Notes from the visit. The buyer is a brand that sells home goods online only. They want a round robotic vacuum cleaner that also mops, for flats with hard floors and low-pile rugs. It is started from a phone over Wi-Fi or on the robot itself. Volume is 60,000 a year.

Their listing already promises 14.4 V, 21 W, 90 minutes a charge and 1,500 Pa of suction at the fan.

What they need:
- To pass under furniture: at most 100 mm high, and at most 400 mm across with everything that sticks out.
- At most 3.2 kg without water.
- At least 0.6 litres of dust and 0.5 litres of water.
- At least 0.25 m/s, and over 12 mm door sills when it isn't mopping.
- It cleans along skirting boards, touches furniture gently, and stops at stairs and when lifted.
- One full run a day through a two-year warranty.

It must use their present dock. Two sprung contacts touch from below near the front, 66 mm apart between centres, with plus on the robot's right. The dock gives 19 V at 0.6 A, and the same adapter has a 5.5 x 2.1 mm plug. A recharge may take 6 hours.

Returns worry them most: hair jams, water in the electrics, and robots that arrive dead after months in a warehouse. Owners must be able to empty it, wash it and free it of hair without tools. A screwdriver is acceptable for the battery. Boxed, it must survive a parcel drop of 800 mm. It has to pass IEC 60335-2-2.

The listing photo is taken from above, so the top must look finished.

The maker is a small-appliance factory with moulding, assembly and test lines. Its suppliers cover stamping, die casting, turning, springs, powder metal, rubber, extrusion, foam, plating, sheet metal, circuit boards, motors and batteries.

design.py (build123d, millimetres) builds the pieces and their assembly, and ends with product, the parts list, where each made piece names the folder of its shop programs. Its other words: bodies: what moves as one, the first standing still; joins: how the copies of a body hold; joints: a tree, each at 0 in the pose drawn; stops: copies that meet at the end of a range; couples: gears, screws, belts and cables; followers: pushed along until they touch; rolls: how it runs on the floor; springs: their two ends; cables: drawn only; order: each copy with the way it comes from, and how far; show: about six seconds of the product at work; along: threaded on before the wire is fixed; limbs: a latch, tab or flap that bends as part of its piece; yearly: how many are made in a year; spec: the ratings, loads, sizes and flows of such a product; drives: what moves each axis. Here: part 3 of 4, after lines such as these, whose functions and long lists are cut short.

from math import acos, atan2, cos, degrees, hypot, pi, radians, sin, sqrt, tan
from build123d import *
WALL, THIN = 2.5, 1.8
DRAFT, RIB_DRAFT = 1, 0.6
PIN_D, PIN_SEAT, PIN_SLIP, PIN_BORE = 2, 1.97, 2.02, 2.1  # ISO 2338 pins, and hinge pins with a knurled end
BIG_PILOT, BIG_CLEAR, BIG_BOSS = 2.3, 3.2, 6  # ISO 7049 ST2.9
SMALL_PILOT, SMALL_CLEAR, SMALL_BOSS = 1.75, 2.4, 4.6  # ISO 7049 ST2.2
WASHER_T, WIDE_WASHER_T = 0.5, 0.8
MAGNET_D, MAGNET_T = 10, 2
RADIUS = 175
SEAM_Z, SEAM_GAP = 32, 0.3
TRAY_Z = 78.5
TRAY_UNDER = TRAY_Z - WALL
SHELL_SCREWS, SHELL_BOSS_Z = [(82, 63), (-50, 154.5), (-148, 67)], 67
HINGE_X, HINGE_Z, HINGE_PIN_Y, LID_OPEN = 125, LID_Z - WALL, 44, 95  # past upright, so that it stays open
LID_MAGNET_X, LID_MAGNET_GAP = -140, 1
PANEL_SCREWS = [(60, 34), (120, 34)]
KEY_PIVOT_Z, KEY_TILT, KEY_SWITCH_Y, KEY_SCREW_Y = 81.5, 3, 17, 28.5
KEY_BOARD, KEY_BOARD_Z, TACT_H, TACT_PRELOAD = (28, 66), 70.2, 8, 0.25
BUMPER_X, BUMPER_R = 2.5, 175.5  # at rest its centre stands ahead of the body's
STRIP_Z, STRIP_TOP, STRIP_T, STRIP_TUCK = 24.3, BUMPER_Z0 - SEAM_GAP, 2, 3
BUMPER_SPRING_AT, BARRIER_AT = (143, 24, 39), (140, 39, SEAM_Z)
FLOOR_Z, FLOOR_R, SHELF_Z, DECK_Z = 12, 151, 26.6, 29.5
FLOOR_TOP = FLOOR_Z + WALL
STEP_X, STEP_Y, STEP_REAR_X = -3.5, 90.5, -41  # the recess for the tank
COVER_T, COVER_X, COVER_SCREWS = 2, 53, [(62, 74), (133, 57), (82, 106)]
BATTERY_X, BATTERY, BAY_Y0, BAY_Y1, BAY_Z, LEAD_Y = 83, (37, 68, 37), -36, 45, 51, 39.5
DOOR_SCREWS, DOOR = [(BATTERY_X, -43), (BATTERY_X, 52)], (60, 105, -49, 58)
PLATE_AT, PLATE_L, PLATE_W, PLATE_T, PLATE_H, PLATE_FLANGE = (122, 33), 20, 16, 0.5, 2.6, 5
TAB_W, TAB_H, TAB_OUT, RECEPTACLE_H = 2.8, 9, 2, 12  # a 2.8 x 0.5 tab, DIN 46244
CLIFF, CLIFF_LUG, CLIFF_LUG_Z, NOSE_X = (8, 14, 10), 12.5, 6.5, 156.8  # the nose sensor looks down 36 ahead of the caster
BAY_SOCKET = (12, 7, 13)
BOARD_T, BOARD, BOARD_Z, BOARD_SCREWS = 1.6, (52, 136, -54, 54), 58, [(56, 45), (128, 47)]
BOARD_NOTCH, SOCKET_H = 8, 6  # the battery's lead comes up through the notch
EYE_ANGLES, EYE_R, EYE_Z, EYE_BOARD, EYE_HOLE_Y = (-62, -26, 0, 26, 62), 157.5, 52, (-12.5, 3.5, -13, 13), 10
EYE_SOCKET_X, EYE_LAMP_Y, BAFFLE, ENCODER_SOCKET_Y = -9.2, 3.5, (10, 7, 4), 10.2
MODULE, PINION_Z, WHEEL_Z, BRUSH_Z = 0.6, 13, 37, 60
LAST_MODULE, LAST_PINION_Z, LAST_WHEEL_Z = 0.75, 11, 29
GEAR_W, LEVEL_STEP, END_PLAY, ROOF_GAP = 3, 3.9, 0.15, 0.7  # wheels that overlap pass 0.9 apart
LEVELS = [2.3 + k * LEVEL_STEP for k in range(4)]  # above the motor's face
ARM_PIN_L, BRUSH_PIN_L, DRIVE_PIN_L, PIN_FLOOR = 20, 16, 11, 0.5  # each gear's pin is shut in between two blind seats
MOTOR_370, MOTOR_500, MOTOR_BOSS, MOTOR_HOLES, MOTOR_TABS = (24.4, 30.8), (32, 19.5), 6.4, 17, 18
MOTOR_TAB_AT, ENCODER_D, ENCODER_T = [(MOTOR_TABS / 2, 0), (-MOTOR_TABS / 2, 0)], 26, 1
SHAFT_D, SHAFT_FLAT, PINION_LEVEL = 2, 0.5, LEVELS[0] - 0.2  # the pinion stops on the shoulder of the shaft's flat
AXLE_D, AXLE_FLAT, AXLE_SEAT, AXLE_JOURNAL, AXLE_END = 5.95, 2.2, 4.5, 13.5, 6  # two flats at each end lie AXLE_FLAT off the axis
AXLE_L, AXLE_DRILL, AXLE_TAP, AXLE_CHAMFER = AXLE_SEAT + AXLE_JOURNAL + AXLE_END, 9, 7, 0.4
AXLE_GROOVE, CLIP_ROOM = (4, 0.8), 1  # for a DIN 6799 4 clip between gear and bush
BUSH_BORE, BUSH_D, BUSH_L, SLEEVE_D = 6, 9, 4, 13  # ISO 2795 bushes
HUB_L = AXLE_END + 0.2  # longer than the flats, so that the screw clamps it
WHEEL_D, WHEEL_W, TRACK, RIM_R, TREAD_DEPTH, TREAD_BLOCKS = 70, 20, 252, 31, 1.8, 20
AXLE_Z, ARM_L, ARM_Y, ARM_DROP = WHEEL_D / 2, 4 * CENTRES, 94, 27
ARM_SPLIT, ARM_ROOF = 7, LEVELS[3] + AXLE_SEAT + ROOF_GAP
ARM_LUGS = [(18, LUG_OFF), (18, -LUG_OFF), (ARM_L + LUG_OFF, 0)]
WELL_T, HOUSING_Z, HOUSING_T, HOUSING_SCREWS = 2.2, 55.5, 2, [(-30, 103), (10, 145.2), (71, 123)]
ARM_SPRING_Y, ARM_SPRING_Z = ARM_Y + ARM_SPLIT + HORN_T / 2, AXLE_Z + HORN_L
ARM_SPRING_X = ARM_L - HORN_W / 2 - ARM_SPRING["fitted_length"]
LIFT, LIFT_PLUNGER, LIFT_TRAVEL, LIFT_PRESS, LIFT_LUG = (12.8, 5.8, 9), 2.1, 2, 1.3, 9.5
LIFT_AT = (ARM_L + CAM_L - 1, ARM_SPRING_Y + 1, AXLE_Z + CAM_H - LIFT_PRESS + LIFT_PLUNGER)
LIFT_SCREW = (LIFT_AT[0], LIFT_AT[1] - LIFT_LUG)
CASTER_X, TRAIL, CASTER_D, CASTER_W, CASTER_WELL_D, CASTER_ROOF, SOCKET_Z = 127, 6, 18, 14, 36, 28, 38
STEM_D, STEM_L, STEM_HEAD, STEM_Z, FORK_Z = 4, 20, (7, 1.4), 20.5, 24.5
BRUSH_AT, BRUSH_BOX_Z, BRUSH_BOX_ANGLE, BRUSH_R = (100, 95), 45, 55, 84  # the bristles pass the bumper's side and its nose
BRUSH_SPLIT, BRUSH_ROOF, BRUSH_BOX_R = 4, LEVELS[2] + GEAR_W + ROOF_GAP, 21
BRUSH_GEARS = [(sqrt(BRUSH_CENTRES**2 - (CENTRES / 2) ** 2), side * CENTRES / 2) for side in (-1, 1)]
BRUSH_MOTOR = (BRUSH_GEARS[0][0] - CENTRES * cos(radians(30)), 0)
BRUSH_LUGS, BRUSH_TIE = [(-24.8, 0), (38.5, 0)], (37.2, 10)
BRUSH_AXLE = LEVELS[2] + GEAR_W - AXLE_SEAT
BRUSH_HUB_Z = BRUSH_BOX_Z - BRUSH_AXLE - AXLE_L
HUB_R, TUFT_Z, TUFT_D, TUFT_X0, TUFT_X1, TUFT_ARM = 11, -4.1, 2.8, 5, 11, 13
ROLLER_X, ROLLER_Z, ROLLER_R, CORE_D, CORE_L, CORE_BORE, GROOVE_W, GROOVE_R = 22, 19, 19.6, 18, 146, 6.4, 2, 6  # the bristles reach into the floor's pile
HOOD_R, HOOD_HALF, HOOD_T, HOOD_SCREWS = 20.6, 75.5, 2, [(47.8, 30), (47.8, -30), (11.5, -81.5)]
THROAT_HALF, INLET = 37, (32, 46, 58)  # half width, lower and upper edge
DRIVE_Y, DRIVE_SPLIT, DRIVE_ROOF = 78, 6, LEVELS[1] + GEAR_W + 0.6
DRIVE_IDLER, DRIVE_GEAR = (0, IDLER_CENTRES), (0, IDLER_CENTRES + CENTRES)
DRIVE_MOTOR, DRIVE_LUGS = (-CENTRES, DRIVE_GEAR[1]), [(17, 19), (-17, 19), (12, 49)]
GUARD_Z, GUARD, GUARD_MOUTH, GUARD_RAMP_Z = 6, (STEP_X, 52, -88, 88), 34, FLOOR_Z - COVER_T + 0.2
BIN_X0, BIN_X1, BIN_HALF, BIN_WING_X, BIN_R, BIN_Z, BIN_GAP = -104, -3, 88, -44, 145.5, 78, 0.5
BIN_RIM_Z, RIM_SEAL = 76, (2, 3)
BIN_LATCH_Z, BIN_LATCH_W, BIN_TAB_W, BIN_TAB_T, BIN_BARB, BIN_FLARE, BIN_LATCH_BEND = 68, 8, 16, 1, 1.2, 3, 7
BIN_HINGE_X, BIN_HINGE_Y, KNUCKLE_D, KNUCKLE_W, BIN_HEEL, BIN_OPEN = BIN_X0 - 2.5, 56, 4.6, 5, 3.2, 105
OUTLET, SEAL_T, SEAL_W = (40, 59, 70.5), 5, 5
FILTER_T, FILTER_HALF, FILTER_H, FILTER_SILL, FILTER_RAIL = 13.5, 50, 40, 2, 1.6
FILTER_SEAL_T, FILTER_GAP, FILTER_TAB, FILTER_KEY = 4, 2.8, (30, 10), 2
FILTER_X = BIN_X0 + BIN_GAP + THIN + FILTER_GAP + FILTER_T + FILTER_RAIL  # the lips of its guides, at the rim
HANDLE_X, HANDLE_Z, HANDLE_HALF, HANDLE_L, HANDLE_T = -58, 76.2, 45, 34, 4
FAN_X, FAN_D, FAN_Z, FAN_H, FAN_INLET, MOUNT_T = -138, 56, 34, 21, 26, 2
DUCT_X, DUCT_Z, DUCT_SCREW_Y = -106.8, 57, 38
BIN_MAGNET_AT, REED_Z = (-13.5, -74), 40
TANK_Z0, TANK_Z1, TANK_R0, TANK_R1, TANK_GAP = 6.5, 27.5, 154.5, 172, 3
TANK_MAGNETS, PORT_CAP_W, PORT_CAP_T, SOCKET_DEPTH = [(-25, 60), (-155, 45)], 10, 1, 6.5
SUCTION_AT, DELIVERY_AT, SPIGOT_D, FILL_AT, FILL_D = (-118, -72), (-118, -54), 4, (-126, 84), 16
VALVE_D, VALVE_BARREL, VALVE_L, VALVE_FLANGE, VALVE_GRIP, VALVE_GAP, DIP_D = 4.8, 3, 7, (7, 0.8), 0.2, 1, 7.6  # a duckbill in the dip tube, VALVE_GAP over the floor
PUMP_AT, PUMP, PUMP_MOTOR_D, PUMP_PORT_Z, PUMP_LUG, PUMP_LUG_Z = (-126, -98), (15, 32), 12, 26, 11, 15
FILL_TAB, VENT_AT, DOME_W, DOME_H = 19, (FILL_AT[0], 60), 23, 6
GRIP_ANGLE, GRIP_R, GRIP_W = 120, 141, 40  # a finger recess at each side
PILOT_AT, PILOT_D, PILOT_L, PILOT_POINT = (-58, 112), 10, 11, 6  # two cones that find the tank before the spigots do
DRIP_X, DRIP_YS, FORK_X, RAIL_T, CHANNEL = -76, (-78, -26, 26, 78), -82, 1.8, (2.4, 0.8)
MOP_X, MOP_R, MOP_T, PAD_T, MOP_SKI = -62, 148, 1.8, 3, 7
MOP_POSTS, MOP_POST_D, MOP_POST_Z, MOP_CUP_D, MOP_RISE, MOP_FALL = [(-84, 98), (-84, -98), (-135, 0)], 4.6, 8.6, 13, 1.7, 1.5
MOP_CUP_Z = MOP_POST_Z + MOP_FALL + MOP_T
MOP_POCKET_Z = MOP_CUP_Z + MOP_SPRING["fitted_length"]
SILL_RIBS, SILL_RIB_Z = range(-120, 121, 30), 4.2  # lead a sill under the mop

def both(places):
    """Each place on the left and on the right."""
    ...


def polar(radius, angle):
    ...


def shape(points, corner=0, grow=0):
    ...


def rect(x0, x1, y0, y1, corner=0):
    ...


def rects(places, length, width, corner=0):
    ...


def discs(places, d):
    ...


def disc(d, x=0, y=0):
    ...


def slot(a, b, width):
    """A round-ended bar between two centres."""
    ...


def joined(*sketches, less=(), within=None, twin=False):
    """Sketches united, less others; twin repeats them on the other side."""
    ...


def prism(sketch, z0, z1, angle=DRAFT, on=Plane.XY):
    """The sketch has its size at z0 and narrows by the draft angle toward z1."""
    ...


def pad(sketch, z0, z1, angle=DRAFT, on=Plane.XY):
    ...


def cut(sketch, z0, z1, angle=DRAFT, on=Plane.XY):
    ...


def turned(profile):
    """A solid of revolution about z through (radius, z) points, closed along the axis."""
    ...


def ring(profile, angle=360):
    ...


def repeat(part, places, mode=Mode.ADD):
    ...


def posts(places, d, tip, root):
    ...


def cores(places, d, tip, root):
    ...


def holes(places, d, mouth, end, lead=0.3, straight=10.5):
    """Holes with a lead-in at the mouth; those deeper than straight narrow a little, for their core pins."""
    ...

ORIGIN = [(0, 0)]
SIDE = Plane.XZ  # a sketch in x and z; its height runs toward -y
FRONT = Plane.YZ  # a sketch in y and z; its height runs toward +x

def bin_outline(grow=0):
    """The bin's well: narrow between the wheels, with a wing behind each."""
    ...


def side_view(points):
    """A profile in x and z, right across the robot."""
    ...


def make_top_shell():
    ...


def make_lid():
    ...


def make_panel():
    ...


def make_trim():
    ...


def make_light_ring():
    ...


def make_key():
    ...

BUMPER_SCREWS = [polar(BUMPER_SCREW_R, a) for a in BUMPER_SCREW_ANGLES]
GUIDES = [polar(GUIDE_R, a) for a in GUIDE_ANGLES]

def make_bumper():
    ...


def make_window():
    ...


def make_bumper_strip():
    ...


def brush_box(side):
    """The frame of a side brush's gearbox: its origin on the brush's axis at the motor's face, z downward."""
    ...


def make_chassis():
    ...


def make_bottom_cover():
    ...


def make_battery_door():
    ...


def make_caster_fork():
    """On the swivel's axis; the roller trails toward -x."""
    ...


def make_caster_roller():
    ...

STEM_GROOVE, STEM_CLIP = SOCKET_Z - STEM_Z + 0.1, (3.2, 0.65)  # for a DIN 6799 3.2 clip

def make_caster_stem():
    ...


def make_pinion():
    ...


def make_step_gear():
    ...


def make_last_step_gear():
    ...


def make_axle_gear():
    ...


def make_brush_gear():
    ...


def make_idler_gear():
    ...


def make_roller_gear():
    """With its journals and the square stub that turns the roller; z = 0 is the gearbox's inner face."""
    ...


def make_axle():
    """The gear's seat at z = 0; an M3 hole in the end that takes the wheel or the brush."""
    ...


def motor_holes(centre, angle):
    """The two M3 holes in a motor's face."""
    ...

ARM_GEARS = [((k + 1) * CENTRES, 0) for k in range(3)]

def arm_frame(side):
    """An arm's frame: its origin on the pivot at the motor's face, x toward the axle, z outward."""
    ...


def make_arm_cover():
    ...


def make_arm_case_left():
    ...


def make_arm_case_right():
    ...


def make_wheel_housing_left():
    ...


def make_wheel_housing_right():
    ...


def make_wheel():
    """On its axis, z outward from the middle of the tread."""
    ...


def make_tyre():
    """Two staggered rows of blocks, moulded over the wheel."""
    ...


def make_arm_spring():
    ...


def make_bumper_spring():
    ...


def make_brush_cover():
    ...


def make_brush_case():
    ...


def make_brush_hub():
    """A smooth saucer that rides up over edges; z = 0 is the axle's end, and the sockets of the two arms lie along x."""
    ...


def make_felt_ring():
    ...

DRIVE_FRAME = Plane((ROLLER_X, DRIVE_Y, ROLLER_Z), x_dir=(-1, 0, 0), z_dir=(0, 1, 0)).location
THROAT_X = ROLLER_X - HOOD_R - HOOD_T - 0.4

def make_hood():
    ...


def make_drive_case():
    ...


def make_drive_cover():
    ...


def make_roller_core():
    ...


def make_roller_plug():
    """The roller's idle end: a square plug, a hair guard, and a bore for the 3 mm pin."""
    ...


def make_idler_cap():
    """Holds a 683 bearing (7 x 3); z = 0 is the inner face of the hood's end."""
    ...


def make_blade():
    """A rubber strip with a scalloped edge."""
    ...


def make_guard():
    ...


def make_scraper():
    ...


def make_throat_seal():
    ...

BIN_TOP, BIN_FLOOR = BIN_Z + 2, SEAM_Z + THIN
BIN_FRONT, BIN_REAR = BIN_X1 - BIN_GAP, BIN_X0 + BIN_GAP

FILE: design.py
def bin_room():
    with BuildPart() as p:
        pad(bin_outline(-BIN_GAP - THIN), BIN_RIM_Z, BIN_FLOOR)
        chamfer(p.edges().group_by(Axis.Z)[0], 1.6)
    return p.part


def knuckles(profile, inner, z0, z1):
    """A pair of hinge lugs that begin at y = inner; they narrow from z0 toward z1."""
    return prism(profile, -RADIUS, RADIUS, 0, SIDE) & prism(rects(both([(BIN_HINGE_X, inner + KNUCKLE_W / 2)]), 20, KNUCKLE_W), z0, z1, RIB_DRAFT)


def make_bin():
    """Two guides hold the filter against the outlet, the right one with a slot for its key; barb and hinges stand outside, so that no hole passes the seals by."""
    rear, side, r = BIN_REAR + 1, FILTER_HALF + 0.6, KNUCKLE_D / 2
    lip = [(FILTER_X, side), (FILTER_X, side - 4), (FILTER_X + 1.3, side - 4), (FILTER_X + 1.3, side + 1.3)]
    jog, wide = FILTER_X - FILTER_RAIL - FILTER_T + 3, side + FILTER_KEY
    plain = shape([(rear, side), *lip, (rear, side + 1.3)])
    slotted = shape([(x, -y) for x, y in [(rear, wide), (jog, wide), (jog, side), *lip, (jog + 1.3, side + 1.3), (jog + 1.3, wide + 1.3), (rear, wide + 1.3)]])
    with BuildPart() as p:
        pad(bin_outline(-BIN_GAP), BIN_RIM_Z, SEAM_Z)
        chamfer(p.edges().group_by(Axis.Z)[0], 2.6)  # leads it in past the seals
        barb = side_view([(BIN_FRONT - 1, BIN_LATCH_Z), (BIN_FRONT + BIN_BARB, BIN_LATCH_Z), (BIN_FRONT + BIN_BARB, BIN_LATCH_Z + 0.6), (BIN_FRONT - 1, BIN_LATCH_Z + 5)])
        add(barb & prism(rects([(BIN_FRONT, 0)], 10, BIN_LATCH_W), SEAM_Z, BIN_Z, 0))
        bracket = shape([(BIN_HINGE_X, BIN_RIM_Z), (BIN_HINGE_X, BIN_RIM_Z - r), (BIN_REAR + 1, BIN_RIM_Z - 6), (BIN_REAR + 1, BIN_RIM_Z)])
        for end in (BIN_RIM_Z + r, BIN_RIM_Z - 6):
            add(knuckles(joined(disc(KNUCKLE_D, BIN_HINGE_X, BIN_RIM_Z), bracket), BIN_HINGE_Y - KNUCKLE_W - 0.1, BIN_RIM_Z, end))
        cut(disc(PIN_BORE, BIN_HINGE_X, BIN_RIM_Z), -RADIUS, RADIUS, 0, SIDE)
        add(bin_room(), mode=Mode.SUBTRACT)
        add(prism(joined(plain, slotted), BIN_RIM_Z, SEAM_Z + 1, -RIB_DRAFT) & bin_room())
        pad(rects(both([(FILTER_X - FILTER_T / 2, FILTER_HALF - 10)]), FILTER_T - 4, 1.3), BIN_FLOOR, BIN_FLOOR + FILTER_SILL)
        cut(rect(-INLET[0], INLET[0], INLET[1], INLET[2], 3), BIN_X1, BIN_X1 - 5, 0, FRONT)
        cut(rect(-OUTLET[0], OUTLET[0], OUTLET[1], OUTLET[2], 3), BIN_X0, BIN_X0 + 5, 0, FRONT)
        # The magnet stands on edge, its axis along the reed switch
        x, y = BIN_MAGNET_AT
        add(prism(rect(x - MAGNET_D / 2 - 1.5, BIN_X1, y - 2.5, y + 2.5), BIN_FLOOR, BIN_FLOOR + 7) & bin_room())
        cut(rects([BIN_MAGNET_AT], MAGNET_D + 0.1, MAGNET_T + 0.1), BIN_FLOOR, BIN_FLOOR + 7, 0)
    return p.part


def make_bin_cover():
    floor = HANDLE_Z - HANDLE_T / 2
    x0, x1, half = HANDLE_X - HANDLE_T / 2 - 0.05, HANDLE_X + HANDLE_L + 10, HANDLE_HALF + 0.4
    inside, lip_z = BIN_GAP + THIN + 0.3, BIN_RIM_Z - 2.2
    with BuildPart() as p:
        tab = BIN_FRONT + 0.3
        ears = rect(BIN_HINGE_X - BIN_HEEL - 0.1, BIN_X0 + 2, BIN_HINGE_Y + 0.1, BIN_HINGE_Y + 0.1 + KNUCKLE_W), rect(BIN_FRONT - 1, tab + BIN_TAB_T, 0, BIN_TAB_W / 2)
        pad(joined(bin_outline(-BIN_GAP), joined(*ears, twin=True)), BIN_Z, BIN_TOP)
        # A lip inside the bin's rim, broken at the filter and the handle's pins
        lip = prism(bin_outline(-inside), BIN_Z, lip_z) - prism(bin_outline(-inside - 1.3), BIN_Z, lip_z, -DRAFT)
        add(lip - prism(joined(rects([(BIN_X0, 0)], 12, 2 * FILTER_HALF + 10), rects([(HANDLE_X, 0)], 8, 2 * RADIUS)), BIN_Z, lip_z, 0))
        # One latch in front, flared for a fingertip
        knee, t = BIN_LATCH_Z - 1.6, BIN_TAB_T
        latch = [(tab, BIN_Z), (tab + 0.1, knee - 0.5), (tab + BIN_FLARE, knee - 2), (tab + BIN_FLARE + 0.6, knee - 0.9), (tab + t, knee + 0.3), (tab + t, BIN_Z)]
        add(side_view(latch) & prism(rects([(tab, 0)], 20, BIN_TAB_W), BIN_Z, knee - 3, RIB_DRAFT))
        cut(rects([(0, BIN_LATCH_Z + 1.9)], BIN_LATCH_W + 0.6, 4), BIN_FRONT, tab + t + 1, 0, FRONT)
        # Two knuckles behind; their square heels meet the bin's wall when the cover is open
        r = KNUCKLE_D / 2
        heel = shape([(BIN_HINGE_X - BIN_HEEL - 0.1, BIN_Z), (BIN_HINGE_X - BIN_HEEL, BIN_RIM_Z - r), (BIN_HINGE_X, BIN_RIM_Z - r), (BIN_HINGE_X + r, BIN_RIM_Z), (BIN_HINGE_X + r + 0.1, BIN_Z)])
        add(knuckles(joined(disc(KNUCKLE_D, BIN_HINGE_X, BIN_RIM_Z), heel), BIN_HINGE_Y + 0.1, BIN_Z, BIN_RIM_Z - r))
        cut(disc(PIN_SEAT, BIN_HINGE_X, BIN_RIM_Z), -RADIUS, RADIUS, 0, SIDE)
        # Recess for the handle; its rear wall stops the handle upright
        pad(rect(x0 - THIN, x1 + THIN, -half - 3.5, half + 3.5, 2.5), BIN_Z, floor - THIN)
        cut(rect(x0, x1, -half, half, 0.5), floor, BIN_TOP, -RIB_DRAFT)
        cut(disc(PIN_BORE, HANDLE_X, HANDLE_Z), -half - 4, half + 4, 0, SIDE)
    return p.part


def make_handle():
    """A flat bail, about its pivot; it lies toward +x."""
    r = HANDLE_T / 2
    with BuildPart() as p:
        pad(joined(rect(-10, HANDLE_L, -HANDLE_HALF, HANDLE_HALF, 9), less=[rect(-20, HANDLE_L - 8, 7 - HANDLE_HALF, HANDLE_HALF - 7, 4), rect(-20, 0, -60, 60)]), -r, r, 0)
        for way in (1, -1):
            pad(disc(HANDLE_T), way * HANDLE_HALF, way * (HANDLE_HALF - 7), 0, SIDE)
            cut(disc(PIN_SEAT), way * HANDLE_HALF, way * (HANDLE_HALF - 7), 0, SIDE)
    return p.part


def make_flap():
    with BuildPart() as p:
        pad(rects(ORIGIN, 2 * INLET[0] + 6, INLET[2] - INLET[1] + 10, 2), 0, 0.5, 0)
    return p.part


def make_filter_frame():
    """The coarse filter's grid, and a tray for the HEPA cartridge; z = 0 faces the dust, and y runs down."""
    half = FILTER_H / 2 - 1.5
    rail = lambda y: FILTER_RAIL - 0.02 - (y + FILTER_H / 2) * tan(radians(DRAFT + RIB_DRAFT))
    with BuildPart() as p:
        pad(rects(ORIGIN, 2 * FILTER_HALF, FILTER_H, 1.5), FILTER_T, 0, RIB_DRAFT)
        cut(rects(ORIGIN, 2 * FILTER_HALF - 3, FILTER_H - 3, 0.5), FILTER_T, 1.5, RIB_DRAFT)
        cut(rects([(15.3 * (k - 2.5), 12.6 * row) for k in range(6) for row in (-1, 0, 1)], 13.5, 10.8, 1), 0, 1.5, 0)
        # Two rails wedge it behind the bin's guides and onto its seal
        wedge = prism(shape([(-half, 0), (-half, -rail(-half)), (half, -rail(half)), (half, 0)]), -FILTER_HALF, FILTER_HALF, 0, FRONT)
        add(wedge & prism(rects([(way * (FILTER_HALF - 2), 0) for way in (1, -1)], 2, FILTER_H), 0, -FILTER_RAIL))
        # A ledge to pull it out by, and a key that lets it in only the right way round
        pad(rects([(0, 0.95 - FILTER_H / 2)], FILTER_TAB[0], 1.6, 0.5), 0, -FILTER_TAB[1], RIB_DRAFT)
        pad(rect(-FILTER_HALF - FILTER_KEY, 1 - FILTER_HALF, -half, half), FILTER_T, FILTER_T - 1.5)
    return p.part


def duct_plan(grow):
    r, half = FAN_INLET / 2 + 4 + grow, OUTLET[0] + 1 + grow
    return joined(disc(2 * r, FAN_X), shape([(DUCT_X + 2, half), (DUCT_X - 4, half - 1), (FAN_X + polar(r, 122)[0], polar(r, 122)[1]), (FAN_X + polar(r, 122)[0], -polar(r, 122)[1]), (DUCT_X - 4, 1 - half), (DUCT_X + 2, -half)]))


def duct_room():
    return prism(duct_plan(-1.5), DUCT_Z, 80, 0) & prism(rect(-60, 60, *OUTLET[1:]), DUCT_X + 2, FAN_X - 30, RIB_DRAFT, FRONT)


def make_duct():
    half, z0, z1 = OUTLET
    with BuildPart() as p:
        add(prism(duct_plan(0.7), DUCT_Z, z1 + 2) & prism(rect(-RADIUS, DUCT_X - 1, -60, 60), DUCT_Z, 80, 0))
        pad(joined(slot((FAN_X, -DUCT_SCREW_Y), (FAN_X, DUCT_SCREW_Y), 8), disc(FAN_INLET + 18, FAN_X)), DUCT_Z, DUCT_Z + 2)
        flange = rect(DUCT_X - 2.2, DUCT_X, -half - SEAL_W - 0.5, half + SEAL_W + 0.5)
        pad(flange, DUCT_Z, z1 + SEAL_W, RIB_DRAFT)
        pad(flange, DUCT_Z, z0 - SEAL_W, RIB_DRAFT)
        add(duct_room(), mode=Mode.SUBTRACT)
        cut(joined(disc(FAN_INLET, FAN_X), discs(both([(FAN_X, DUCT_SCREW_Y)]), BIG_CLEAR)), DUCT_Z, z0 + 1, 0)
    return p.part


def make_fan_seal():
    with BuildPart() as p:
        pad(joined(disc(FAN_INLET + 16), less=[disc(FAN_INLET + 2)]), 0, 3, 0)
    return p.part


def make_fan_mount():
    r = FAN_D / 2
    with BuildPart() as p:
        add(ring([(r - 9, 0), (r + MOUNT_T - 0.5, 0), (r + MOUNT_T, 0.5), (r + MOUNT_T, 5), (r + 0.2, 5), (r - 0.6, 4.2), (r - 0.6, MOUNT_T), (r - 9, MOUNT_T)]))
    return p.part


# ---------------------------------------------------------------- tank and mop

TANK_TOP = DECK_Z
DIP_Z = TANK_Z0 + THIN + VALVE_GAP + VALVE_FLANGE[1]


def tank_body(grow):
    x0, x1, y = STEP_REAR_X - TANK_GAP, STEP_X - TANK_GAP, STEP_Y - TANK_GAP
    return shape([(-200, -200), (x0, -200), (x0, -y), (x1, -y), (x1, y), (x0, y), (x0, 200), (-200, 200)], 5, grow)


def grips(grow=0):
    """The two finger recesses, in plan."""
    recess = rect(GRIP_R - grow, 200, -GRIP_W / 2 - grow, GRIP_W / 2 + grow, 6 + grow)
    return joined(Rot(Z=GRIP_ANGLE) * recess, twin=True)


def tank_outside():
    return turned([(TANK_R0, TANK_Z0), (TANK_R1, TANK_Z1 - 1), (TANK_R1 + 0.02, TANK_Z1)]) & prism(tank_body(0), TANK_Z1, TANK_Z0)


def rail_outline(grow=0):
    x, y = DELIVERY_AT
    bar = rect(FORK_X - 4 - grow, DRIP_X + 4 + grow, DRIP_YS[0] - 4 - grow, DRIP_YS[-1] + 4 + grow, 4 + grow)
    return joined(bar, slot((x, y), (x, 0), 8 + 2 * grow), slot((x, 0), (FORK_X, 0), 8 + 2 * grow))


def make_tank():
    floor, rail = TANK_Z0 + THIN, TANK_Z0 + RAIL_T
    with BuildPart() as p:
        add(tank_outside())
        room = turned([(TANK_R0 - 0.8, floor), (TANK_R1 - THIN, TANK_Z1 - 0.4), (TANK_R1 - THIN + 0.01, TANK_Z1)]) & prism(tank_body(-THIN), TANK_Z1, TANK_Z0)
        add(room - prism(grips(THIN), TANK_Z1, TANK_Z0, -DRAFT), mode=Mode.SUBTRACT)
        cut(grips(), TANK_Z1, floor)  # the floor runs on as a ledge, on which the fingers pull
        pad(rail_outline(THIN), floor, rail + THIN)
        posts([DELIVERY_AT], 5.4, TANK_TOP - SOCKET_DEPTH, floor)  # a standpipe, welded to the lid, leads the pump's water down to the drip rail
        pad(rects([(-58, 0), (-102, 20), (-58, 60), (-58, -60)], 24, 1.1), TANK_Z1, floor, -RIB_DRAFT)  # baffles, which carry the lid
        cut(rail_outline(0.15), TANK_Z0, rail)
        holes([DELIVERY_AT], 2.6, rail, TANK_TOP - SOCKET_DEPTH, 0)
        # Three pockets, each with a post on which the mop bar slides
        posts(MOP_POSTS, MOP_CUP_D + 1 + 2 * THIN, MOP_POCKET_Z + THIN, floor)
        cores(MOP_POSTS, MOP_CUP_D + 1, MOP_POCKET_Z, TANK_Z0)
        posts(MOP_POSTS, MOP_POST_D, MOP_POST_Z, MOP_POCKET_Z)
        holes(MOP_POSTS, SMALL_PILOT, MOP_POST_Z, MOP_POST_Z + 7.5)
        cores(MOP_POSTS, 2.2, MOP_POST_Z + 9.3, MOP_POCKET_Z + THIN)
        edge = MOP_X + MOP_SKI + 0.8
        ribs = prism(rects([(edge + 5, y) for y in SILL_RIBS], 10, 1.3), TANK_Z0, SILL_RIB_Z)
        add(ribs & side_view([(edge, TANK_Z0), (edge, SILL_RIB_Z), (edge + 1.5, SILL_RIB_Z), (edge + 8, TANK_Z0)]))
    return p.part


def make_drip_rail():
    """Welded into the tank's floor, which shuts its channel. The channel forks twice, so that the way to each nozzle is as long."""
    (x, y), (width, depth), top = DELIVERY_AT, CHANNEL, TANK_Z0 + RAIL_T
    fork, nozzles = (DRIP_YS[-1] + DRIP_YS[-2]) / 2, [(DRIP_X, y) for y in DRIP_YS]
    runs = [((x, y), (x, 0)), ((x, 0), (FORK_X, 0)), ((FORK_X, -fork), (FORK_X, fork)), *[((FORK_X, s * fork), (DRIP_X, s * fork)) for s in (1, -1)], nozzles[:2], nozzles[2:]]
    with BuildPart() as p:
        pad(rail_outline(), TANK_Z0, top)
        posts(nozzles, 2.8, TANK_Z0 - 1.2, TANK_Z0)
        cut(joined(*[slot(a, b, width) for a, b in runs]), top, top - depth, 0)
        holes(nozzles, 1, top - depth, TANK_Z0 - 1.2, 0)
    return p.part


def make_tank_lid():
    sockets = [SUCTION_AT, DELIVERY_AT]
    floor, groove = TANK_Z0 + THIN, TANK_TOP - PORT_CAP_T
    with BuildPart() as p:
        pad(joined(tank_body(0), less=[grips()], within=disc(2 * TANK_R1)), TANK_Z1, TANK_TOP)
        tongue = lambda inset: joined(tank_body(-inset), less=[grips(inset)], within=disc(2 * (TANK_R1 - inset - 0.5)))
        add(prism(tongue(THIN + 0.15), TANK_Z1, TANK_Z1 - 0.9) - prism(tongue(THIN + 1.4), TANK_Z1, TANK_Z1 - 0.9, -DRAFT))
        posts(both(TANK_MAGNETS), MAGNET_D + 3.2, TANK_Z1 - 1.4, TANK_Z1)
        holes(both(TANK_MAGNETS), MAGNET_D + 0.1, TANK_TOP, TANK_TOP - MAGNET_T)
        pad(slot(*sockets, PORT_CAP_W + 3.4), TANK_Z1, TANK_Z1 - PORT_CAP_T)
        cut(slot(*sockets, PORT_CAP_W + 0.3), TANK_TOP, groove)
        posts(sockets, 9, TANK_TOP - SOCKET_DEPTH, TANK_Z1)
        posts([SUCTION_AT], DIP_D, DIP_Z, TANK_TOP - SOCKET_DEPTH)  # dip tube
        repeat(turned([(3.2, groove), (3.2, groove - 2), (2.15, groove - 2), (2.1, TANK_TOP - 5), (1.15, TANK_TOP - 5), (1, floor)]), sockets, Mode.SUBTRACT)  # 4 x 1.5 O-rings
        holes([SUCTION_AT], VALVE_D - VALVE_GRIP, DIP_Z, TANK_TOP - SOCKET_DEPTH)  # grips the foot valve's barrel, and leaves its lips free
        holes([FILL_AT], FILL_D, TANK_TOP, TANK_Z1)
        holes([VENT_AT], 2, TANK_TOP, TANK_Z1, 0)
        # Cups for the deck's two cones
        r, tip = PILOT_D / 2 + 0.2, TANK_TOP - PILOT_L - 0.4
        repeat(turned([(r + THIN, TANK_Z1), (r + THIN - 0.1, tip + PILOT_POINT - 0.5), (2.6, tip - THIN)]), both([PILOT_AT]))
        repeat(turned([(r + 0.5, TANK_TOP), (r, TANK_TOP - 0.5), (r - 0.1, tip + PILOT_POINT), (1.7, tip)]), both([PILOT_AT]), Mode.SUBTRACT)
    return p.part


def make_port_cap():
    """Keeps both O-rings in their grooves when the tank is pulled off."""
    with BuildPart() as p:
        pad(slot(SUCTION_AT, DELIVERY_AT, PORT_CAP_W), TANK_TOP, TANK_TOP - PORT_CAP_T)
        holes([SUCTION_AT, DELIVERY_AT], SPIGOT_D + 0.3, TANK_TOP, TANK_TOP - PORT_CAP_T)
    return p.part


def make_fill_plug():
    """A bead holds it under the lid; it is peeled out by the fin on its tab."""
    r, under = FILL_D / 2 + 0.25, TANK_Z1 - TANK_TOP
    with BuildPart() as p:
        add(turned([(r + 1.9, 1.6), (r + 1.9, 0), (r, 0), (r, under), (r + 0.3, under - 0.5), (r - 1, under - 2)]))
        cores(ORIGIN, FILL_D - 4, under - 0.4, 1.6)
        pad(rect(-5, 5, -FILL_TAB, -r, 2), 1.6, 0)
        pad(rects([(0, 1.5 - FILL_TAB)], 7, 2, 0.5), 1.6, DOME_H - 0.5)
    return p.part


def make_mop_bar():
    """Floats under the tank. Three cups slide on the tank's posts, and a ski in front leads the pad over a sill."""
    top = PAD_T + MOP_T
    with BuildPart() as p:
        pad(mop_outline(0), top, PAD_T)
        ski = [(MOP_X - 1, top), (MOP_X - 1, PAD_T), (MOP_X + 0.2, PAD_T), (MOP_X + 0.3, 1), (MOP_X + 1.2, 1), (MOP_X + MOP_SKI, top - 0.5), (MOP_X + MOP_SKI + 0.1, top)]
        add(side_view(ski) & prism(rect(MOP_X - 2, 0, SILL_RIBS[0], SILL_RIBS[-1]), top, 0))
        posts(MOP_POSTS, MOP_CUP_D - 0.2, MOP_CUP_Z, top)
        cores(MOP_POSTS, MOP_CUP_D - 3.4, MOP_CUP_Z - MOP_T, PAD_T)
        holes(MOP_POSTS, MOP_POST_D + 0.4, MOP_CUP_Z, MOP_CUP_Z - MOP_T, 0)
        holes([(DRIP_X, y) for y in DRIP_YS], 6, top, PAD_T, 0)
    return p.part


def mop_outline(inset):
    with BuildSketch() as s:
        add(joined(rect(-RADIUS, MOP_X - inset, -RADIUS, RADIUS), within=disc(2 * (MOP_R - inset))))
        fillet(s.vertices().group_by(Axis.X)[-1], 10)
    return s.sketch


def make_mop_pad():
    with BuildPart() as p:
        pad(mop_outline(0), 0, PAD_T, 0)
    return p.part


# ---------------------------------------------------------------- boards, bare


def bare_board(outline, places, d=SMALL_CLEAR, thickness=BOARD_T):
    with BuildPart() as p:
        pad(outline, 0, thickness, 0)
        holes(places, d, 0, thickness, 0)
    return p.part


def make_main_board():
    return bare_board(joined(rect(*BOARD, 3), less=[slot((BATTERY_X, LEAD_Y), (BATTERY_X, RADIUS), BOARD_NOTCH)]), both(BOARD_SCREWS))


def make_key_board():
    return bare_board(rects(ORIGIN, *KEY_BOARD, 3), both([(0, KEY_SCREW_Y)]))


def make_eye_board():
    return bare_board(rect(*EYE_BOARD, 1), both([(0, EYE_HOLE_Y)]))


def make_eye_baffle():
    """Black foam between lamp and phototransistor, out to the pushed-in window: it stands in the way of the window's echo."""
    with BuildPart() as p:
        pad(rect(0, BAFFLE[0], 0, BAFFLE[1], 0.5), 0, BAFFLE[2], 0)
    return p.part


def make_encoder_board():
    """Sits on the back of a wheel motor, whose two tabs pass through it."""
    return bare_board(joined(disc(ENCODER_D), less=[disc(MOTOR_BOSS + 0.4)]), MOTOR_TAB_AT, 2.2, ENCODER_T)


# ---------------------------------------------------------------- bought parts


def pan_screw(d, length, head, high, pointed=True):
    with BuildPart() as p:
        tip = [(0.1 * d, -length), (d / 2, 0.8 * d - length)] if pointed else [(0.39 * d, -length), (d / 2, 0.12 * d - length)]
        add(turned([*tip, (d / 2, 0), (head / 2, 0), (head / 2, 0.5 * high), (0.33 * head, high)]))
        cut(joined(rects(ORIGIN, 0.5 * head, 0.12 * head), rects(ORIGIN, 0.12 * head, 0.5 * head)), high, 0.4 * high, 0)
    return p.part


def make_big_screw(length=9.5):
    return pan_screw(2.9, length, 5.5, 2.4)


def make_small_screw(length=6.5):
    return pan_screw(2.2, length, 4.2, 1.83)


def make_machine_screw(length):
    return pan_screw(3, length, 5.6, 2.4, False)


def make_flat_screw():
    """ISO 7050 ST2.9 x 9.5; z = 0 is the top of its head."""
    with BuildPart() as p:
        add(turned([(0.3, -9.5), (1.45, -7.2), (1.45, -1.5), (2.75, -0.2), (2.75, 0)]))
        cut(joined(rects(ORIGIN, 2.8, 0.6), rects(ORIGIN, 0.6, 2.8)), 0, -1.2, 0)
    return p.part


def make_small_flat_screw():
    """ISO 7050 ST2.2 x 9.5; z = 0 is the top of its head."""
    with BuildPart() as p:
        add(turned([(0.2, -9.5), (1.1, -7.9), (1.1, -1.1), (1.9, -0.3), (1.9, 0)]))
        cut(joined(rects(ORIGIN, 1.9, 0.5), rects(ORIGIN, 0.5, 1.9)), 0, -0.9, 0)
    return p.part


def make_round(d, length, edge=0.2):
    """A dowel pin or a disc magnet."""
    with BuildPart() as p:
        add(turned([(d / 2 - edge, 0), (d / 2, edge), (d / 2, length - edge), (d / 2 - edge, length)]))
    return p.part


def make_sleeve(bore, d, length):
    """A washer, or a ring of a ball bearing."""
    with BuildPart() as p:
        pad(joined(disc(d), less=[disc(bore)]), 0, length, 0)
    return p.part


def make_clip(groove, d, thickness):
    """DIN 6799, open toward +x."""
    mouth = [(0, 0.42 * groove), (0.38 * groove, 0.42 * groove), (0.57 * d, 0.6 * groove)]
    with BuildPart() as p:
        pad(joined(disc(d), less=[disc(groove), shape([*[(x, -y) for x, y in mouth], *reversed(mouth)])]), 0, thickness, 0)
    return p.part


def make_o_ring():
    with BuildPart() as p:
        Torus(SPIGOT_D / 2 + 0.75, 0.75)
    return p.part


def make_motor(size):
    """The can of a brushed motor: its face on z = 0, two M3 holes along y, two solder tabs along x. Plus on the tab at -x turns it clockwise, seen on its face."""
    r, length = size[0] / 2, size[1]
    with BuildPart() as p:
        add(turned([(MOTOR_BOSS / 2, 1.6), (MOTOR_BOSS / 2, 0), (r - 0.8, 0), (r, -0.8), (r, 3 - length), (r - 0.2, 3 - length), (r - 0.2, -length), (MOTOR_BOSS / 2, -length), (MOTOR_BOSS / 2, -length - 1.6)]))
        pad(rects(MOTOR_TAB_AT, 0.4, 1.8), -length, -length - 3, 0)
        holes(motor_holes((0, 0), 90), 3, 0, -4, 0)
        cut(disc(SHAFT_D + 0.04), 1.6, -length - 1.6, 0)
    return p.part


def make_motor_shaft(size, tail):
    with BuildPart() as p:
        end, r = LEVELS[0] + GEAR_W, SHAFT_D / 2
        add(turned([(r - 0.2, end), (r, end - 0.2), (r, -size[1] - tail)]))
        cut(rect(SHAFT_FLAT, SHAFT_D, -SHAFT_D, SHAFT_D), PINION_LEVEL, end, 0)
    return p.part


def make_encoder_magnet():
    return make_sleeve(1.96, 10, 2.5)


def make_fan():
    """The blower's housing with its motor: inlet on top, outlet toward -x."""
    r = FAN_D / 2
    with BuildPart() as p:
        add(turned([(r, 0), (r, FAN_H - 1.5), (r - 1.5, FAN_H)]))
        pad(rect(-r + 1, 0, 8, r - 0.5), 4, FAN_H - 2, 0)
        cut(joined(disc(FAN_D - 3), rect(-r, 0, 9.5, r - 2)), 5.5, FAN_H - 3.5, 0)
        holes(ORIGIN, FAN_INLET, FAN_H, FAN_H - 3.5, 1)
        holes(ORIGIN, 3.05, 5.5, 1, 0)
    return p.part


def make_impeller():
    with BuildPart() as p:
        add(turned([(1.5, 1.2), (1.5, 6), (23, 6), (23, 7), (8, 7), (6, 12), (2, 14)]))
        blade = joined(disc(30, 15, 14), less=[disc(28.2, 15, 14), disc(22)], within=joined(rect(0, 30, -10, 8), within=disc(46)))
        repeat(prism(blade, 7, FAN_H - 4.2, 0), [Rot(Z=a) for a in range(0, 360, 40)])
    return p.part


def make_battery():
    """Four 18650 cells in a sleeve, lying along y on z = 0."""
    w, length, h = BATTERY
    with BuildPart() as p:
        pad(joined(rect(-w / 2, w / 2, 0, h, 9.2), less=[discs([(0, -2.2), (0, h + 2.2), (-w / 2 - 2.2, h / 2), (w / 2 + 2.2, h / 2)], 6)]), -length / 2, length / 2, 0, SIDE)
    return p.part

def make_battery_socket():
    """Snaps into the roof of the bay from below, so that the battery is unplugged through its door; z = 0 is the roof's underside."""
    length, width, high = BAY_SOCKET
    with BuildPart() as p:
        pad(rects(ORIGIN, length - 0.2, width - 0.2), -7, high - 7, 0)
        pad(rects(ORIGIN, length + 2, width + 1), 0, -1, 0)
        for way in (1, -1):
            x = way * (length / 2 - 0.1)
            pad(shape([(x, WALL + 0.05), (x + way * 0.7, WALL + 0.05), (x, high - 7.3)]), -2, 2, 0, SIDE)
    return p.part


def ear(reach, z):
    """The screw lug of a bought part, toward +x."""
    pad(joined(slot((0, 0), (reach, 0), SMALL_BOSS + 0.4), less=[disc(SMALL_CLEAR, reach)]), z, z + 1.5, 0)


def make_pump():
    d, h = PUMP
    with BuildPart() as p:
        add(turned([(PUMP_MOTOR_D / 2, 0), (PUMP_MOTOR_D / 2, 15), (d / 2, 15), (d / 2, h)]))
        pad(discs([(-3, PUMP_PORT_Z), (3, PUMP_PORT_Z)], 3), -d / 2 + 2, -d / 2 - 4, 0, SIDE)
        ear(PUMP_LUG, PUMP_LUG_Z)
    return p.part


def make_cliff_sensor():
    with BuildPart() as p:
        pad(rects(ORIGIN, *CLIFF[:2]), 0, CLIFF[2], 0)
        repeat(turned([(1.5, 0), (1.4, -0.9), (0.6, -1.6)]), [(0, -3), (0, 3)])
        ear(CLIFF_LUG, CLIFF_LUG_Z)
    return p.part


def make_light_barrier():
    with BuildPart() as p:
        pad(joined(rect(-3, 16.5, -6, 6, 1), less=[disc(SMALL_CLEAR)]), 0, 2, 0)
        pad(rects(both([(12.5, 4.3)]), 6, 3.4), 2, 10.5, 0)
    return p.part


def make_lift_switch():
    with BuildPart() as p:
        pad(rects(ORIGIN, *LIFT[:2]), 0, LIFT[2], 0)
        pad(rects([(-5, 0), (0, 0), (5, 0)], 0.9, 0.5), LIFT[2], LIFT[2] + 3, 0)
        ear(LIFT_LUG, LIFT[2] - 1.5)
        holes(ORIGIN, 2.06, 0, 4.3, 0)
    return p.part


def make_lift_plunger():
    with BuildPart() as p:
        add(turned([(0.3, -LIFT_PLUNGER), (1, 0.5 - LIFT_PLUNGER), (1, 4.3 - LIFT_TRAVEL)]))
    return p.part


def make_key_switch():
    with BuildPart() as p:
        pad(rects(ORIGIN, 6, 6), 0, 3.5, 0)
        holes(ORIGIN, 3.46, 3.5, 1, 0)
    return p.part


def make_key_plunger():
    with BuildPart() as p:
        add(turned([(1.7, 2.15), (1.7, 3.6), (1.5, TACT_H)]))
    return p.part


def make_receptacle():
    """Insulated, crimped to its wire; it grips a tab that lies along y."""
    with BuildPart() as p:
        pad(rects(ORIGIN, 3, 5, 0.8), 0, RECEPTACLE_H, 0)
        cut(rects(ORIGIN, PLATE_T - 0.04, TAB_W), 0, TAB_H - WALL + 0.5, 0)
    return p.part


def make_foot_valve():
    """Pressed into the dip tube, whose end is z = 0, up to its flange. Its lips point up, the way the water goes to the pump, and are drawn open."""
    r, (flange, thickness) = VALVE_D / 2, VALVE_FLANGE
    with BuildPart() as p:
        add(turned([(flange / 2, -thickness), (flange / 2, 0), (r, 0), (r, VALVE_BARREL), (1, VALVE_L)]))
        add(turned([(r - 0.9, -thickness), (r - 0.9, VALVE_BARREL), (0.5, VALVE_L)]), mode=Mode.SUBTRACT)
    return p.part


def make_reed_switch():
    with BuildPart() as p:
        pad(rects(ORIGIN, 4, 16, 1), 0, 3, 0)
    return p.part


def make_rocker():
    with BuildPart() as p:
        pad(rects(ORIGIN, 19, 12.7), 0, -11, 0)
        pad(rects(ORIGIN, 21, 15, 1), 0, 2, 0)
        pad(shape([(-8.3, 2), (8.3, 2), (8.3, 5.1), (0, 3.1), (-8.3, 3.1)]), -5, 5, 0, SIDE)
        pad(rects([(-3.5, 0), (3.5, 0)], 0.8, 4.8), -11, -17.1, 0)
        for way in (1, -1):  # its spring clips
            pad(shape([(way * 9.5, -2.3), (way * 10.1, -2.3), (way * 9.5, -7)]), -2, 2, 0, SIDE)
    return p.part


def make_jack():
    with BuildPart() as p:
        add(turned([(3.25, -13), (3.25, -8), (4, -8), (4, 0), (5, 0), (5, 2)]))
        add(ring([(1, 2), (2.85, 2), (2.85, -7), (1, -7)]), mode=Mode.SUBTRACT)
    return p.part


def make_jack_nut():
    with BuildPart() as p:
        with BuildSketch():
            RegularPolygon(6.5, 6, major_radius=False)
            Circle(4, mode=Mode.SUBTRACT)
        extrude(amount=4)
    return p.part


def make_hepa():
    w, h, t = 2 * FILTER_HALF - 3.4, FILTER_H - 3.4, FILTER_T - 1.8
    folds = [(2 - w / 2 + k * (w - 4) / 24 - 0.5 * (k == 0) + 0.5 * (k == 24), 1 + (t - 3) * (k % 2)) for k in range(25)]
    with BuildPart() as p:
        pad(joined(rects(ORIGIN, w, h, 0.5), less=[rects(ORIGIN, w - 4, h - 4)]), 0, t, 0)
        pad(shape([*folds, *[(x, z + 1) for x, z in reversed(folds)]]), 1 - h / 2, h / 2 - 1, 0, SIDE)
    return p.part


def make_rim_seal():
    """Foam tape at its free thickness, squeezed by a third between the bin's rim and its cover."""
    (width, thickness), top = RIM_SEAL, BIN_Z + 0.4
    with BuildPart() as p:
        pad(joined(bin_outline(-BIN_GAP), less=[bin_outline(-BIN_GAP - width)]), top, top - thickness, 0)
    return p.part


def make_mesh():
    with BuildPart() as p:
        pad(rects(ORIGIN, 2 * FILTER_HALF - 3.6, FILTER_H - 3.6, 0.5), 0, 0.3, 0)
    return p.part


def make_bristle_strip():
    half, high = CORE_L / 2 - 1, ROLLER_R - GROOVE_R - 0.05
    tufts = [shape([(x - 1.2, 2.5), (x + 1.2, 2.5), (x + 2.6, high), (x - 2.6, high)]) for x in range(-68, 69, 8)]
    with BuildPart() as p:
        pad(joined(rect(-half, half, 0, 3), *tufts), 0, GROOVE_W, 0)
    return p.part


def make_tuft():
    """A side brush's arm: a soft sleeve along x, rooted in the hub, and five bundles of bristles that fan out and droop to the floor."""
    reach = BRUSH_R - TUFT_X1 - TUFT_ARM
    droop = degrees(atan2(BRUSH_HUB_Z + TUFT_Z - 0.55, reach))
    bundles = [shape([(0, k * 0.3 - 0.5), (reach, k * 3 - 0.6), (reach, k * 3 + 0.6), (0, k * 0.3 + 0.5)]) for k in range(-2, 3)]
    with BuildPart() as p:
        pad(disc(TUFT_D), TUFT_X0, TUFT_X1 + TUFT_ARM + 2, 0, FRONT)
        pad(joined(*bundles), -0.5, 0.5, 0, Plane(Pos(TUFT_X1 + TUFT_ARM + 0.5, 0, 0) * Rot(Y=droop)))
    return p.part


# ---------------------------------------------------------------- where the pieces go

SIDES = {"left": 1, "right": -1}
FLIP = Rot(X=180)


def train(places, counts, last_angle=0):
    """The angle of each gear of a train, so that teeth meet gaps. counts: (driver's, follower's) teeth at each mesh."""
    angles = [last_angle]
    for a, b, (driver, follower) in reversed(list(zip(places, places[1:], counts))):
        line = degrees(atan2(a[1] - b[1], a[0] - b[0]))
        angles.insert(0, line + 180 + (180 - follower * (angles[0] - line)) / driver)
    return [Pos(*place) * Rot(Z=angle) for place, angle in zip(places, angles)]


STEP = (PINION_Z, WHEEL_Z)
ARM_TEETH = [STEP, STEP, STEP, (LAST_PINION_Z, LAST_WHEEL_Z)]
BRUSH_TEETH = [STEP, STEP, (PINION_Z, BRUSH_Z)]
DRIVE_TEETH = [STEP, STEP, (WHEEL_Z, WHEEL_Z)]
ARMS = [arm_frame(side) for side in SIDES.values()]
BOXES = [brush_box(side) for side in SIDES.values()]
ARM_TRAINS = [[frame * g for g in train([(0, 0), *ARM_GEARS, (ARM_L, 0)], ARM_TEETH)] for frame in ARMS]
BRUSH_TRAINS = [[frame * g for g in train([BRUSH_MOTOR, *BRUSH_GEARS, (0, 0)], BRUSH_TEETH, -side * 14)] for frame, side in zip(BOXES, SIDES.values())]
DRIVE_TRAIN = [DRIVE_FRAME * g for g in train([DRIVE_MOTOR, DRIVE_GEAR, DRIVE_IDLER, (0, 0)], DRIVE_TEETH)]
WHEEL_MOTORS = [frame * Rot(Z=90 - 90 * side) for frame, side in zip(ARMS, SIDES.values())]
BRUSH_MOTORS = [frame * Pos(*BRUSH_MOTOR) * Rot(Z=-30) for frame in BOXES]
ROLLER_MOTOR = DRIVE_FRAME * Pos(*DRIVE_MOTOR)
AXLES = [t[-1] * Pos(Z=LEVELS[3]) for t in ARM_TRAINS] + [t[-1] * Pos(Z=BRUSH_AXLE) for t in BRUSH_TRAINS]
HUBS = [axle * Pos(Z=AXLE_L) * FLIP for axle in AXLES[2:]]
ROLLER = DRIVE_FRAME * Pos(Z=-DRIVE_Y)
CAP = Pos(ROLLER_X, 0.15 - HOOD_HALF, ROLLER_Z) * Rot(X=90)
ANCHORS = both([(ARM_SPRING_X - SMALL_BOSS / 2, ARM_SPRING_Y, ARM_SPRING_Z + 1)])
LEAN = tan(radians(DRAFT))
THROAT_MID, OUTLET_MID = (INLET[1] + INLET[2]) / 2, (OUTLET[1] + OUTLET[2]) / 2


def up(places, z):
    """Screws driven from above, their heads bearing at z."""
    return [Pos(p[0], p[1], z) for p in places]


def down(places, z):
    return [place * FLIP for place in up(places, z)]


def groove(angle):
    return ROLLER * Rot(Z=angle) * Plane((GROOVE_R, -GROOVE_W / 2, 0), x_dir=(0, 0, 1), z_dir=(0, 1, 0)).location


def facing(x, y, z, way, lean=0):
    """A flat piece on a wall across the robot, its thickness toward way along x."""
    return Pos(x, y, z) * Rot(Y=lean) * Plane((0, 0, 0), x_dir=(0, 1, 0), z_dir=(way, 0, 0)).location


FILTER_MID = BIN_FLOOR + FILTER_SILL + FILTER_H / 2 + 0.3
FILTER = facing(FILTER_X - FILTER_RAIL + (BIN_RIM_Z - FILTER_MID) * LEAN, 0, FILTER_MID, -1, -DRAFT)
FLAP = facing(BIN_X1 - BIN_GAP - THIN - (BIN_RIM_Z - THROAT_MID - 2) * LEAN, 0, THROAT_MID + 2, -1, DRAFT)

if __name__ == "__main__":
    big, small, flat, washer = make_big_screw(), make_small_screw(), make_flat_screw(), make_sleeve(3.2, 7, WASHER_T)
    motor, step_gear, magnet, pin = make_motor(MOTOR_370), make_step_gear(), make_round(MAGNET_D, MAGNET_T), make_round(PIN_D, 20)
    longer = make_small_screw(8)
    assembly = Compound(children=[
        Location() * make_chassis(),  # Chassis-1
        Location() * make_top_shell(),  # Top shell-1
        Location() * make_lid(),  # Lid-1
        Location() * make_panel(),  # Panel-1
        Location() * make_trim(),  # Trim-1
        Location() * make_light_ring(),  # Light ring-1
        Location() * make_key(),  # Key-1
        Pos(X=BUMPER_X) * make_bumper(),  # Bumper-1
        Pos(X=BUMPER_X) * make_window(),  # Window-1
        Pos(X=BUMPER_X) * make_bumper_strip(),  # Bumper strip-1
        Location() * make_bottom_cover(),  # Bottom cover-1
        Location() * make_battery_door(),  # Battery door-1
        *[Pos(HINGE_X, side * HINGE_PIN_Y, HINGE_Z) * Rot(X=-90 * side) * pin for side in (1, -1)],  # Lid pin
        *[place * magnet for place in (Pos(LID_MAGNET_X, 0, HINGE_Z - MAGNET_T), Pos(LID_MAGNET_X, 0, TRAY_Z - LID_MAGNET_GAP - MAGNET_T))],  # Lid magnet
        *[place * big for place in down(both(SHELL_SCREWS), SHELL_BOSS_Z - WALL)],  # Shell screw
        *[place * longer for place in down(both(PANEL_SCREWS), TRAY_UNDER)],  # Panel screw
        *[place * flat for place in down(both(COVER_SCREWS) + DOOR_SCREWS, FLOOR_Z - COVER_T)],  # Cover screw
        # Bumper
        *[Pos(*place) * Rot(Y=90) * part for part in [make_bumper_spring()] for place in both([BUMPER_SPRING_AT])],  # Bumper spring
        *[Pos(X=BUMPER_X) * place * part for part in [make_small_screw(16)] for place in down(BUMPER_SCREWS, STRIP_Z)],  # Strip screw
        *[place * part for part in [make_sleeve(3.2, 9, WIDE_WASHER_T)] for place in down(GUIDES, STRIP_Z - 0.2)],  # Guide washer
        *[place * small for place in down(GUIDES, STRIP_Z - 0.2 - WIDE_WASHER_T)],  # Guide screw
        *[Pos(*place) * part for part in [make_light_barrier()] for place in both([BARRIER_AT])],  # Light barrier
        *[place * small for place in up(both([BARRIER_AT]), BARRIER_AT[2] + 2)],  # Barrier screw
        # Wheel modules
        Location() * make_wheel_housing_left(),  # Left housing-1
        Location() * make_wheel_housing_right(),  # Right housing-1
        *[place * big for side in (0, 1) for place in up(both(HOUSING_SCREWS)[side::2], AXLE_Z + 2.5)],  # Housing screw
        *[frame * part for part in [make_arm_cover()] for frame in ARMS],  # Arm cover
        ARMS[0] * make_arm_case_left(),  # Left arm case-1
        ARMS[1] * make_arm_case_right(),  # Right arm case-1
        *[frame * Pos(*lug, ARM_SPLIT + 2) * small for frame in ARMS for lug in ARM_LUGS],  # Arm screw
        *[frame * Pos(*place, PIN_FLOOR) * part for part in [make_round(PIN_D, ARM_PIN_L)] for frame in ARMS for place in ARM_GEARS],  # Arm pin
        *[place * motor for place in WHEEL_MOTORS],  # Wheel motor
        *[t[0] * part for part in [make_motor_shaft(MOTOR_370, 5.6)] for t in ARM_TRAINS],  # Wheel rotor
        *[place * Pos(Z=-MOTOR_370[1]) * Rot(Y=180) * part for part in [make_encoder_board()] for place in WHEEL_MOTORS],  # Encoder board
        *[place * Pos(Z=-MOTOR_370[1] - 5.4) * part for part in [make_encoder_magnet()] for place in WHEEL_MOTORS],  # Encoder magnet
        *[t[3] * Pos(Z=LEVELS[2]) * part for part in [make_last_step_gear()] for t in ARM_TRAINS],  # Last step gear
        *[axle * part for part in [make_axle_gear()] for axle in AXLES[:2]],  # Axle gear
        *[t[-1] * Pos(Z=TRACK / 2 - ARM_Y) * part for part in [make_wheel()] for t in ARM_TRAINS],  # Wheel
        *[t[-1] * Pos(Z=TRACK / 2 - ARM_Y) * part for part in [make_tyre()] for t in ARM_TRAINS],  # Tyre
        *[Pos(*place) * Rot(Y=90) * part for part in [make_arm_spring()] for place in both([(ARM_SPRING_X, ARM_SPRING_Y, ARM_SPRING_Z)])],  # Arm spring
        *[Pos(*place) * part for part in [make_sleeve(2.7, 6, WASHER_T)] for place in ANCHORS],  # Anchor washer
        *[Pos(x, y, z + WASHER_T) * small for x, y, z in ANCHORS],  # Anchor screw
        *[Pos(*place) * Rot(Z=turn) * part for part in [make_lift_switch()] for place, turn in zip(both([LIFT_AT]), (-90, 90))],  # Lift switch
        *[Pos(*place) * part for part in [make_lift_plunger()] for place in both([LIFT_AT])],  # Lift plunger
        *[place * small for place in up(both([LIFT_SCREW]), LIFT_AT[2] + LIFT[2])],  # Lift screw
        # Parts that the five gearboxes share: left wheel, right wheel, left brush, right brush, roller
        *[t[0] * Pos(Z=PINION_LEVEL) * part for part in [make_pinion()] for t in (*ARM_TRAINS, *BRUSH_TRAINS, DRIVE_TRAIN)],  # Pinion
        *[t[1] * Pos(Z=LEVELS[0]) * step_gear for t in (*ARM_TRAINS, *BRUSH_TRAINS, DRIVE_TRAIN)],  # First gear
        *[t[2] * Pos(Z=LEVELS[1]) * step_gear for t in (*ARM_TRAINS, *BRUSH_TRAINS)],  # Second gear
        *[place * Pos(*hole, THIN) * part for part in [make_machine_screw(5)] for place in (*WHEEL_MOTORS, *BRUSH_MOTORS, ROLLER_MOTOR) for hole in motor_holes((0, 0), 90)],  # Motor screw
        *[axle * part for part in [make_axle()] for axle in AXLES],  # Axle
        *[axle * Pos(Z=AXLE_SEAT + 0.05) * part for part in [make_clip(AXLE_GROOVE[0], 9, 0.7)] for axle in AXLES],  # Axle clip
        *[axle * Pos(Z=AXLE_SEAT + z) * part for part in [make_sleeve(BUSH_BORE, BUSH_D, BUSH_L)] for axle in AXLES for z in (CLIP_ROOM, AXLE_JOURNAL - END_PLAY - BUSH_L)],  # Bush
        *[axle * Pos(Z=AXLE_L - AXLE_END + HUB_L) * washer for axle in AXLES],  # Axle washer
        *[axle * Pos(Z=AXLE_L - AXLE_END + HUB_L + WASHER_T) * part for part in [make_machine_screw(6)] for axle in AXLES],  # Axle screw
        # Side brushes
        *[frame * part for part in [make_brush_cover()] for frame in BOXES],  # Brush cover
        *[frame * part for part in [make_brush_case()] for frame in BOXES],  # Brush case
        *[frame * Pos(*place, PIN_FLOOR) * part for part in [make_round(PIN_D, BRUSH_PIN_L)] for frame in BOXES for place in BRUSH_GEARS],  # Brush pin
        *[frame * Pos(*lug) * FLIP * part for part in [make_big_screw(13)] for frame in BOXES for lug in BRUSH_LUGS],  # Brush screw
        *[frame * Pos(*BRUSH_TIE, BRUSH_SPLIT + 2) * small for frame in BOXES],  # Brush case screw
        *[place * part for part in [make_motor(MOTOR_500)] for place in BRUSH_MOTORS],  # Brush motor
        *[t[0] * part for part in [make_motor_shaft(MOTOR_500, 1.4)] for t in BRUSH_TRAINS],  # Brush rotor
        *[axle * part for part in [make_brush_gear()] for axle in AXLES[2:]],  # Brush gear
        *[hub * part for part in [make_brush_hub()] for hub in HUBS],  # Brush hub
        *[hub * Rot(Z=turn) * Pos(Z=TUFT_Z) * part for part in [make_tuft()] for hub in HUBS for turn in (0, 180)],  # Tuft
        *[place * part for part in [make_felt_ring()] for place in up(both([BRUSH_AT]), FLOOR_TOP)],  # Felt ring
        # Roller
        Location() * make_hood(),  # Hood-1
        *[place * part for part in [make_small_flat_screw()] for place in down(HOOD_SCREWS, FLOOR_Z)],  # Hood screw
        DRIVE_FRAME * make_drive_case(),  # Drive case-1
        DRIVE_FRAME * make_drive_cover(),  # Drive cover-1
        *[DRIVE_FRAME * Pos(*place, PIN_FLOOR) * part for part in [make_round(PIN_D, DRIVE_PIN_L)] for place in (DRIVE_GEAR, DRIVE_IDLER)],  # Drive pin
        *[DRIVE_FRAME * Pos(*lug, DRIVE_SPLIT + 2) * part for part in [make_small_screw(13)] for lug in DRIVE_LUGS[:2]],  # Drive screw
        DRIVE_FRAME * Pos(*DRIVE_LUGS[2], DRIVE_SPLIT + 2) * small,  # Drive cover screw-1
        ROLLER_MOTOR * motor,  # Roller motor-1
        DRIVE_TRAIN[0] * make_motor_shaft(MOTOR_370, 1.4),  # Roller rotor-1
        DRIVE_TRAIN[2] * Pos(Z=LEVELS[1]) * make_idler_gear(),  # Idler gear-1
        DRIVE_TRAIN[3] * make_roller_gear(),  # Roller gear-1
        ROLLER * make_roller_core(),  # Roller core-1
        ROLLER * Pos(Z=-CORE_L / 2) * make_roller_plug(),  # Roller plug-1
        CAP * Pos(Z=-7.4) * make_round(3, 10),  # Roller pin-1
        *[groove(angle) * part for part in [make_blade()] for angle in (90, 270)],  # Blade
        *[groove(angle) * part for part in [make_bristle_strip()] for angle in (0, 180)],  # Bristle strip
        CAP * make_idler_cap(),  # Idler cap-1
        CAP * Pos(Z=-0.7) * make_sleeve(3, 4.3, 3),  # Bearing inner-1
        CAP * Pos(Z=-0.7) * make_sleeve(4.6, 7, 3),  # Bearing outer-1
        Location() * make_guard(),  # Guard-1
        facing(GUARD[0] + (FLOOR_Z - GUARD_Z) * LEAN, 0, GUARD_Z, -1, -DRAFT) * make_scraper(),  # Scraper-1
        facing(THROAT_X + (THROAT_MID - FLOOR_TOP) * LEAN, 0, THROAT_MID, -1, DRAFT) * make_throat_seal(),  # Throat seal-1
        # Caster
        Pos(CASTER_X, 0, 0) * make_caster_fork(),  # Caster fork-1
        Pos(CASTER_X, 0, STEM_Z) * make_caster_stem(),  # Caster stem-1
        Pos(CASTER_X, 0, STEM_Z + STEM_GROOVE) * Rot(Z=90) * make_clip(STEM_CLIP[0], 7, 0.6),  # Caster clip-1
        Pos(CASTER_X - TRAIL, 0, CASTER_D / 2) * Rot(X=90) * make_caster_roller(),  # Caster roller-1
